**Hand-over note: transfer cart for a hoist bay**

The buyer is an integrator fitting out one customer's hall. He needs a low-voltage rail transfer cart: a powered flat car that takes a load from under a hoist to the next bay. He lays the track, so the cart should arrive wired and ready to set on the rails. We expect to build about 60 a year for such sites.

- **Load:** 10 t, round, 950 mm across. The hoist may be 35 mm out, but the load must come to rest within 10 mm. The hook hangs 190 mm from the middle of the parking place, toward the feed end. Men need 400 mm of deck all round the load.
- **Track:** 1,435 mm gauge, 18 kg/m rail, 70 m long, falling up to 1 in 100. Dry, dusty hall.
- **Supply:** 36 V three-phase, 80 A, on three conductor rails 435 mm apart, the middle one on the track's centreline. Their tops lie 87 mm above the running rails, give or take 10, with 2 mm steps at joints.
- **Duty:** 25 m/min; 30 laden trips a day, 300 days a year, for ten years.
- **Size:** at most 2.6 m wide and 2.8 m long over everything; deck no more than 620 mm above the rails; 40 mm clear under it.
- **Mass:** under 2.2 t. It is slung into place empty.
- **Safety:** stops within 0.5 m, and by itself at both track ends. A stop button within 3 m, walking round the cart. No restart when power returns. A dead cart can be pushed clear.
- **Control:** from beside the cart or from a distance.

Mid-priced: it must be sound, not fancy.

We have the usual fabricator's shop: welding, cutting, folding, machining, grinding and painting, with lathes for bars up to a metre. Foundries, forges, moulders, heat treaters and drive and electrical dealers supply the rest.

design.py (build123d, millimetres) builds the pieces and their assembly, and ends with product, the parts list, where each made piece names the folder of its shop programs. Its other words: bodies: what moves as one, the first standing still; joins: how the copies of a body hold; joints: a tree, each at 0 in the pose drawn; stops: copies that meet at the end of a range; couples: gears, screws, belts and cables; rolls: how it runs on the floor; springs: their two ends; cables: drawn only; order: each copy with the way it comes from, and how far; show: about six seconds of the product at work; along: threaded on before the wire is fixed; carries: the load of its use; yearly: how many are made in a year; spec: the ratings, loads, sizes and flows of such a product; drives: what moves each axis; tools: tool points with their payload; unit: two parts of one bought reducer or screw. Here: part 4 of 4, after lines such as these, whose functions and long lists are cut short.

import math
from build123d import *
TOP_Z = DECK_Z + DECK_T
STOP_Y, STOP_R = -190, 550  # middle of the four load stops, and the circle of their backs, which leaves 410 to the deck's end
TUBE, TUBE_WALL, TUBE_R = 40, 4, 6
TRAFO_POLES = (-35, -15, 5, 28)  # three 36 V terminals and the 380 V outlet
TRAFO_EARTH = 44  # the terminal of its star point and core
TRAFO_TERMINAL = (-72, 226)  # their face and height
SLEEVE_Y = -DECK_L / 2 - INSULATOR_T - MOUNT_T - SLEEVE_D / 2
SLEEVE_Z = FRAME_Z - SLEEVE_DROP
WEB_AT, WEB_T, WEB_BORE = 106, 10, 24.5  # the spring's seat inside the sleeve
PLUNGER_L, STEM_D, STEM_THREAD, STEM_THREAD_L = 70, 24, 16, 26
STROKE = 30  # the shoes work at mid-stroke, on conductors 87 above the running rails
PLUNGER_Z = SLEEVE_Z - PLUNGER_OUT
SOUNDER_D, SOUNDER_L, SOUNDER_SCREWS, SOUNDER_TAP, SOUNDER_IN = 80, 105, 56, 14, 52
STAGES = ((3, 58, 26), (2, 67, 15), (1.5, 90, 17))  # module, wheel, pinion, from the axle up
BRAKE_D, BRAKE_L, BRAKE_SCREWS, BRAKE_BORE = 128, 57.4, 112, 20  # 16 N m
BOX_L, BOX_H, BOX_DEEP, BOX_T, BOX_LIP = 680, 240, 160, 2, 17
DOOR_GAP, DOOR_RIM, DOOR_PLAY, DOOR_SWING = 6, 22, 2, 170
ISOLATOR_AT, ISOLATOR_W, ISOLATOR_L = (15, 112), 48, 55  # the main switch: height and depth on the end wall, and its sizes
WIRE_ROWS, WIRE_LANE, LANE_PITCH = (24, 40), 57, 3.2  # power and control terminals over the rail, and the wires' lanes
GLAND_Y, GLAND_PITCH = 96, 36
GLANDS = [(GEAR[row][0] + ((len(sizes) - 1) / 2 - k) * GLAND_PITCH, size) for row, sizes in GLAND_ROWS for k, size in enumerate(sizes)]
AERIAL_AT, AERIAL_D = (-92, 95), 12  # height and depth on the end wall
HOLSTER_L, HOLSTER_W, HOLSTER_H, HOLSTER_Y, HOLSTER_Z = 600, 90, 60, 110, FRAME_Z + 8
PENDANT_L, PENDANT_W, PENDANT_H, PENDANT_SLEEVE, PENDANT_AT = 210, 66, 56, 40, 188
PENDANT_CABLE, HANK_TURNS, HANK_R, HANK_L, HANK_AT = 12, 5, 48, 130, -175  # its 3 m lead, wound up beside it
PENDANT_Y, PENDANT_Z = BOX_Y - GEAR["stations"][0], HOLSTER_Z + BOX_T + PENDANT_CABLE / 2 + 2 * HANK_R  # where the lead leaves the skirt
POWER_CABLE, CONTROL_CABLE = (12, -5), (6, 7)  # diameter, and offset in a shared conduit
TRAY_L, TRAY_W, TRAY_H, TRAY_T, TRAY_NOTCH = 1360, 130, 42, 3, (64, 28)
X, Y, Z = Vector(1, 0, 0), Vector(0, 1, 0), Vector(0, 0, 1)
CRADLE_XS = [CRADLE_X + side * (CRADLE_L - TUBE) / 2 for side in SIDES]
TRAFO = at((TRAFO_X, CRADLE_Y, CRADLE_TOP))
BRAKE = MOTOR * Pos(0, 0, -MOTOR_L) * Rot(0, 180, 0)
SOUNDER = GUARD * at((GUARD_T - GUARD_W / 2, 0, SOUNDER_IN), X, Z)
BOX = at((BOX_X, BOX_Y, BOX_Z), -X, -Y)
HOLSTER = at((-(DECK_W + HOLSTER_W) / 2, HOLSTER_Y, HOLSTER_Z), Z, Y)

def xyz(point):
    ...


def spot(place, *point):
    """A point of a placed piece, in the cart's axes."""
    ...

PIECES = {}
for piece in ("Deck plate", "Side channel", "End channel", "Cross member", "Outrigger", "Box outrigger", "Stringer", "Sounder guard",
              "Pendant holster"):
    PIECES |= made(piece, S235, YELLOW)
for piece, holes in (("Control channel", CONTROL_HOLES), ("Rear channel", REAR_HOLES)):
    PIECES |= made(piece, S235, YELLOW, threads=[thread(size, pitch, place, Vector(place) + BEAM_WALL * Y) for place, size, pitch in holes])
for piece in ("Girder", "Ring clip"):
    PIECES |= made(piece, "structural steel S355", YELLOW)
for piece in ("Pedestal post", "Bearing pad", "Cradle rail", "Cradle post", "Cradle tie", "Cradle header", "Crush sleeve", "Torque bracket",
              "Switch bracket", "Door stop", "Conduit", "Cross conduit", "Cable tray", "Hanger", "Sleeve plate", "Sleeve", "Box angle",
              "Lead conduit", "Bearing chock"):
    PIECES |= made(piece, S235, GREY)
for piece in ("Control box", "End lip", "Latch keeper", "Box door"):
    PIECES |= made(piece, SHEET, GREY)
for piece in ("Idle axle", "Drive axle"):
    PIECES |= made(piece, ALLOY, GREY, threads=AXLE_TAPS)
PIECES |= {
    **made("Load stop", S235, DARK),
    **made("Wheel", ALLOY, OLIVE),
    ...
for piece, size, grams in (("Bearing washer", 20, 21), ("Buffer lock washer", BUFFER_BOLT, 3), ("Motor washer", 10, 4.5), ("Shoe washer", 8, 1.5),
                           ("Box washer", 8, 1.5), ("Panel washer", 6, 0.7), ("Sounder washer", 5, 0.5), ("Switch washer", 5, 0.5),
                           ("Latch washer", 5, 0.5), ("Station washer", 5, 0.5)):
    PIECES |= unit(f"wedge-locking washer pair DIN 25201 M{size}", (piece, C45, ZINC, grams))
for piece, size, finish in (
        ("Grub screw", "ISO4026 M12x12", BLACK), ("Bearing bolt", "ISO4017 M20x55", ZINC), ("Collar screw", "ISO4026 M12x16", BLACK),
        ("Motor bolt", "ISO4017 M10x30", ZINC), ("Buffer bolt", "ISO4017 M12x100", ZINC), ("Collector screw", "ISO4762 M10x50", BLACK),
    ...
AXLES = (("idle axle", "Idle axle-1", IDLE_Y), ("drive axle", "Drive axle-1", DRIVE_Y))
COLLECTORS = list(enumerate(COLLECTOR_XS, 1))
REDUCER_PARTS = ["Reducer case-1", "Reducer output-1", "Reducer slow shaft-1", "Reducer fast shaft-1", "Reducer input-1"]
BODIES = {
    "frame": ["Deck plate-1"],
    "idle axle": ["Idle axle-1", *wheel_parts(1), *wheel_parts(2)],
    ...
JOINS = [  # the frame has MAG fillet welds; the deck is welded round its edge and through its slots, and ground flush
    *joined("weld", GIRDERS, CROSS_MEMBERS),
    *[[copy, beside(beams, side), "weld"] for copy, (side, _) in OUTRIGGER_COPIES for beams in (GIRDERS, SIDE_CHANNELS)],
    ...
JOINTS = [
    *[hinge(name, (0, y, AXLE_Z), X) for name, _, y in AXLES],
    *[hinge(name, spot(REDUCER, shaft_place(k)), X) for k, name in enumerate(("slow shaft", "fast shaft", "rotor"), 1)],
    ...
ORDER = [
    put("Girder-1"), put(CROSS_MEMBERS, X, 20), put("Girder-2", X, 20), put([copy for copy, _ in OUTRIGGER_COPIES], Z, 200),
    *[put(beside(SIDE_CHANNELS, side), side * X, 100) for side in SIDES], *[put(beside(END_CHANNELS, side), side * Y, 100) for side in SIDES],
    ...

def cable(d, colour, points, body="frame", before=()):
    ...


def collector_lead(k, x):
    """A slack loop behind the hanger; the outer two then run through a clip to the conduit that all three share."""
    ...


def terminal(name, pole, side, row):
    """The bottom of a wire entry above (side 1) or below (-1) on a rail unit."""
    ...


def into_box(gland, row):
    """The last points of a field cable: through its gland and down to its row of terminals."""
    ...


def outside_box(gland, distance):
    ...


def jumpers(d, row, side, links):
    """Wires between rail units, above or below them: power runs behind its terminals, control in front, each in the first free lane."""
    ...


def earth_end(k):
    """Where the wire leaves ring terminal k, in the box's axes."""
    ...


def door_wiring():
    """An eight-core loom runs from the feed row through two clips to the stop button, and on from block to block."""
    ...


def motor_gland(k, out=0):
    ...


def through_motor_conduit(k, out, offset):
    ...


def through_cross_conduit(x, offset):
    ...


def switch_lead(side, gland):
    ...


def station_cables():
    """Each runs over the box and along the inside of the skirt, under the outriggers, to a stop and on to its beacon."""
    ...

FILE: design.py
def pendant_lead():
    """From the box through the skirt, in a hank that stands in the holster, and on to the pendant."""
    out, pitch, low = outside_box(7, 70), PENDANT_CABLE + 1, BOX_T + PENDANT_CABLE / 2
    lanes = [HOLSTER_W / 2 - BOX_T - (k + 0.6) * pitch for k in range(HANK_TURNS + 1)]
    left, right, high, outlet = HANK_AT - HANK_L / 2, HANK_AT + HANK_L / 2, low + 2 * HANK_R, PENDANT_Y - HOLSTER_Y
    hank = []
    for lane, beyond in zip(lanes, lanes[1:]):
        hank += [((left, lane, high), -Y), ((left - HANK_R, lane, low + HANK_R), -Z), ((left, lane, low), Y), ((right, beyond, low), Y),
                 ((right + HANK_R, beyond, low + HANK_R), Z), ((right, beyond, high), -Y)]
    sleeve = PENDANT_AT - PENDANT_L / 2
    hank[-2:] = [((right + HANK_R, lanes[-1], low), Y), *[((x, 0, BOX_T + PENDANT_H / 2), Y) for x in (sleeve - PENDANT_SLEEVE, sleeve)]]
    lead = cable(PENDANT_CABLE, "black", [*reversed(into_box(7, "stations")), out, (out.X, out.Y, PENDANT_Z),
                                          spot(HOLSTER, outlet, lanes[0], high), spot(HOLSTER, right, lanes[0], high)])
    lead["through"] += [["frame", xyz(spot(HOLSTER, point)), xyz(way)] for point, way in hank]
    return lead


def isolator_wires():
    """From the main switch's underside to the breaker, and from its earth terminal to the feed row."""
    under, lane = ISOLATOR_AT[0] - ISOLATOR_W / 2, 6 - WIRE_LANE
    earth = terminal("feed", 0, -1, 0)
    wires = [("green", earth.X, ISOLATOR_AT[1] - 20, earth)]
    wires += [(colour, GLANDS[0][0] - 8 * (2 - pole), ISOLATOR_AT[1] + 6 * (pole - 2), terminal("breaker", pole, -1, 0))
              for colour, (_, pole), _ in phases("isolator", "breaker")]
    return [cable(3, colour, [spot(BOX, point) for point in
                              dict.fromkeys([(x, under, z), (x, lane, z), (end.X, lane, z), (end.X, lane, end.Z), tuple(end)])])
            for colour, x, z, end in wires]


def field_cables():
    (power, power_lane), (control, control_lane) = POWER_CABLE, CONTROL_CABLE
    outlet, star = (spot(TRAFO, TRAFO_TERMINAL[0] + 10, y, TRAFO_TERMINAL[1]) for y in (TRAFO_POLES[3], TRAFO_EARTH))
    turn, horn = (TRAY_L / 2 + CRADLE_XS[0] - TUBE / 2) / 2, spot(SOUNDER, SOUNDER_D / 2 + 14, 0, 20)
    ring, coil = spot(BOX, earth_end(0)), spot(BRAKE, 0, BRAKE_D / 2, BRAKE_L - 15)
    aerial, radio = Vector(10 - BOX_L / 2, *AERIAL_AT), terminal("radio", 7, -1, 1)
    return [
        *[collector_lead(k, x) for k, x in COLLECTORS],
        cable(power, "black", [outlet, (turn, outlet.Y, outlet.Z), *through_cross_conduit(turn, power_lane), outside_box(0, 45),
                               *[spot(BOX, GLANDS[0][0], y, ISOLATOR_AT[1]) for y in (GLAND_Y, ISOLATOR_AT[0] + ISOLATOR_W / 2)]]),
        cable(control, "grey", [horn, horn - 35 * X, *through_cross_conduit(horn.X - 35, control_lane), outside_box(1, 45), *into_box(1, "feed")]),
        switch_lead(1, 2), switch_lead(-1, 3), *station_cables(), pendant_lead(),
        cable(power, "black", [*through_motor_conduit(1, 45, power_lane), outside_box(4, 60), *into_box(4, "motor")]),
        cable(control, "grey", [*through_motor_conduit(-1, 80, control_lane), outside_box(5, 60), *into_box(5, "motor")]),
        cable(4, "grey", [motor_gland(0), (coil.X, motor_gland(0).Y, coil.Z), coil]),
        cable(3, "green", [star, star - 40 * X, (star.X - 40, star.Y, ring.Z), (ring.X, star.Y, ring.Z), ring]),
        cable(3, "black", [spot(BOX, point) for point in (aerial, (radio.X, *AERIAL_AT), (radio.X, aerial.Y, radio.Z), radio)]),
    ]


def phases(first, last, count=3, swapped=False):
    return [(colour, (first, pole), (last, 2 - pole if swapped else pole)) for pole, colour in enumerate(("brown", "black", "grey")[:count])]


def chain(colour, *terminals):
    return [(colour, first, second) for first, second in zip(terminals, terminals[1:])]


def box_wiring():
    """Each pole passes from top to bottom. In a contactor's control row, 0 makes, 1 breaks and 3 is the coil."""
    power_above = phases("breaker", "main") + phases("breaker", "control", 2) + phases("forward", "overload") + phases("reverse", "overload")
    power_below = (phases("control", "supply", 2) + phases("main", "forward") + phases("forward", "reverse", swapped=True)
                   + phases("overload", "motor") + chain("green", ("feed", 2), ("motor", 3)))
    control_above = [
        *chain("red", ("supply", 2), ("overload", 0)),  # +24 V
        *chain("blue", ("feed", 7), ("supply", 3), ("stations", 7), ("main", 3), ("forward", 3), ("reverse", 3), ("radio", 1), ("diode", 1),
               ("motor", 7)),  # 0 V
        *chain("red", ("radio", 2), ("feed", 2)),  # stop chain, to the door
        *chain("red", ("feed", 0), ("stations", 0)),  # on to the stations and the pendant
        *chain("red", ("stations", 1), ("main", 0)),  # and back, to the holding contact
        *chain("red", ("stations", 2), ("radio", 4)),  # start, by pendant or radio
        *chain("red", ("feed", 1), ("stations", 3)), *chain("red", ("feed", 5), ("radio", 0)),  # the key feeds pendant or receiver
        *chain("red", ("stations", 4), ("radio", 3), ("limits", 0)), *chain("red", ("limits", 1), ("reverse", 1)),  # forward
        *chain("red", ("stations", 5), ("radio", 5), ("limits", 6)), *chain("red", ("limits", 7), ("forward", 1)),  # reverse
        *chain("red", ("feed", 6), ("stations", 6), ("forward", 0), ("reverse", 0), ("diode", 0), ("motor", 6))]  # warnings and brake
    control_below = [
        *chain("red", ("feed", 3), ("overload", 0), ("radio", 2)),  # the stop chain begins
        *chain("red", ("stations", 1), ("radio", 4)),  # its end, to the radio's start relay
        *chain("red", ("feed", 4), ("stations", 2), ("main", 3), ("main", 0), ("forward", 0), ("reverse", 0), ("radio", 3),
               ("radio", 5)),  # live once started
        *chain("red", ("reverse", 1), ("forward", 3)), *chain("red", ("forward", 1), ("reverse", 3))]  # interlock
    return jumpers(3, 0, 1, power_above) + jumpers(3, 0, -1, power_below) + jumpers(2, 1, 1, control_above) + jumpers(2, 1, -1, control_below)


def collectors_at(*strokes):
    return {f"collector {k}": stroke for k, stroke in enumerate(strokes, 1)}


product = {
    "name": "Low-voltage rail transfer cart, 10 t",
    "yearly": 60,
    "pieces": PIECES,
    "bodies": BODIES,
    "joins": JOINS,
    "joints": JOINTS,
    "stops": [{"joint": f"collector {k}", "at": end, "between": [f"{first}-{k}", f"{second}-{k}"]}
              for k, _ in COLLECTORS for end, first, second in ((0, "Plunger head", "Sleeve"), (STROKE, "Plunger", "Guide bolt"))]
             + [{"joint": "door", "at": DOOR_SWING, "between": ["Box door-1", "Door stop-1"]}],
    "couples": [{"follows": follower, "drive": leader, "ratio": -wheel_teeth / pinion_teeth, "between": [REDUCER_PARTS[k + 2], REDUCER_PARTS[k + 1]],
                 "unit": True}
                for k, ((_, wheel_teeth, pinion_teeth), leader, follower)
                in enumerate(zip(STAGES, ("drive axle", "slow shaft", "fast shaft"), ("slow shaft", "fast shaft", "rotor")))],
    "rolls": {"along": xyz(Y), "wheels": [[AXLES[k // 2][0], f"Wheel-{k + 1}"] for k in range(4)], "driven_by": "drive axle"},
    # The motor gives 10.1 N m at 1420 rpm, and 2.2 times that to start; the reducer passes on 90%. The cart runs at 25 m/min.
    # Laden, it takes 1.2 kN to roll, of 3.2 kN rated; the brake stops it in 0.3 m, with the delay of its diode.
    "drives": [{"joint": "drive axle", "by": ["Motor stator-1", "Motor rotor-1"], "rated": 480, "peak": 1050, "speed": 160, "brake": True}],
    "tools": [{"on": "Deck plate-1", "at": [0, STOP_Y, TOP_Z], "payload_kg": 10000}],
    "carries": [{"on": ["Deck plate-1"], "newtons": 98100}],  # it is spread over the 950 circle between the load stops
    "springs": [{"copy": f"Collector spring-{k}", "from": [f"collector {k}", [x, SLEEVE_Y, PLUNGER_Z + PLUNGER_L]],
                 "to": ["frame", [x, SLEEVE_Y, SLEEVE_Z + WEB_AT]]}
                for k, x in COLLECTORS],
    # 36 V three-phase, 80 A: three conductor rails > shoes > three 25 mm2 leads in one conduit > transformer. No shoe rides on a running
    #     rail: those are dead and earthed. The ground cabinet, off the cart, has the 100 A fuses and the lockable switch for this side,
    #     the transformer, and its cable as far as the main switch.
    # 380 V three-phase, 7.6 A: transformer > 4 x 2.5 mm2 in steel conduit > padlockable main switch > C10 breaker > main contactor
    #     > forward or reverse contactor (9 A each) > overload relay > 4 x 2.5 mm2 > motor, 3.7 A running and 20 A starting.
    # Earth: the transformer's star point and core, the frame, the box and the door each have their own wire, the last three on studs kept
    #     free of paint; the motor has the fourth core. The wheels join the frame to the running rails.
    # 24 V, 2.5 A: C2 breaker > power supply > two contactor coils (0.45 A), radio receiver, lamp, sounder (0.3 A together), two beacons
    #     (0.17 A) and brake (1.25 A).
    # Stop chain: overload relay > radio's stop relay > the door's stop > both stations' stops (4 x 0.5 mm2 each, with their beacons)
    #     > the pendant's stop (7 x 1 mm2) > its start button, the radio's start relay or the main contactor's holding contact > that coil.
    #     A stop or a loss of supply cuts the motor and lets the brake fall in; nothing moves again until pendant or radio starts it.
    # Key switch: at "radio" its break contact feeds the receiver, and the pendant's travel buttons are dead. At "pendant" the receiver is
    #     off; one make contact bridges its stop relay, and the other feeds the pendant's travel buttons. The four stop buttons always work.
    # Travel buttons or radio relays feed the direction contactors' coils, each through its limit switch and the other contactor's break contact.
    # Brake, sounder, beacons and lamp hang on the direction contactors' make contacts. A diode across them takes the brake coil's current
    #     when these open, so that they see 1 V backwards at most. There is no encoder; the fan sits on the motor's shaft.
    # A cable of several cores is drawn only as far as its row of terminals, where they part
    "cables": field_cables() + isolator_wires() + box_wiring() + door_wiring(),
    "order": ORDER,
    "show": [{"move": collectors_at(15, 15, 15), "seconds": 0.6},
             {"move": {"drive axle": 300, **collectors_at(20, 11, 18)}, "seconds": 2.5},
             {"move": {"drive axle": 0, **collectors_at(12, 20, 14)}, "seconds": 2.5},
             {"move": collectors_at(0, 0, 0), "seconds": 0.6}],
    "spec": {"grams": 1900000, "volts": 36, "watts": 5000, "loads": [{"joint": "drive axle", "newton_metres": 1050}]},
}
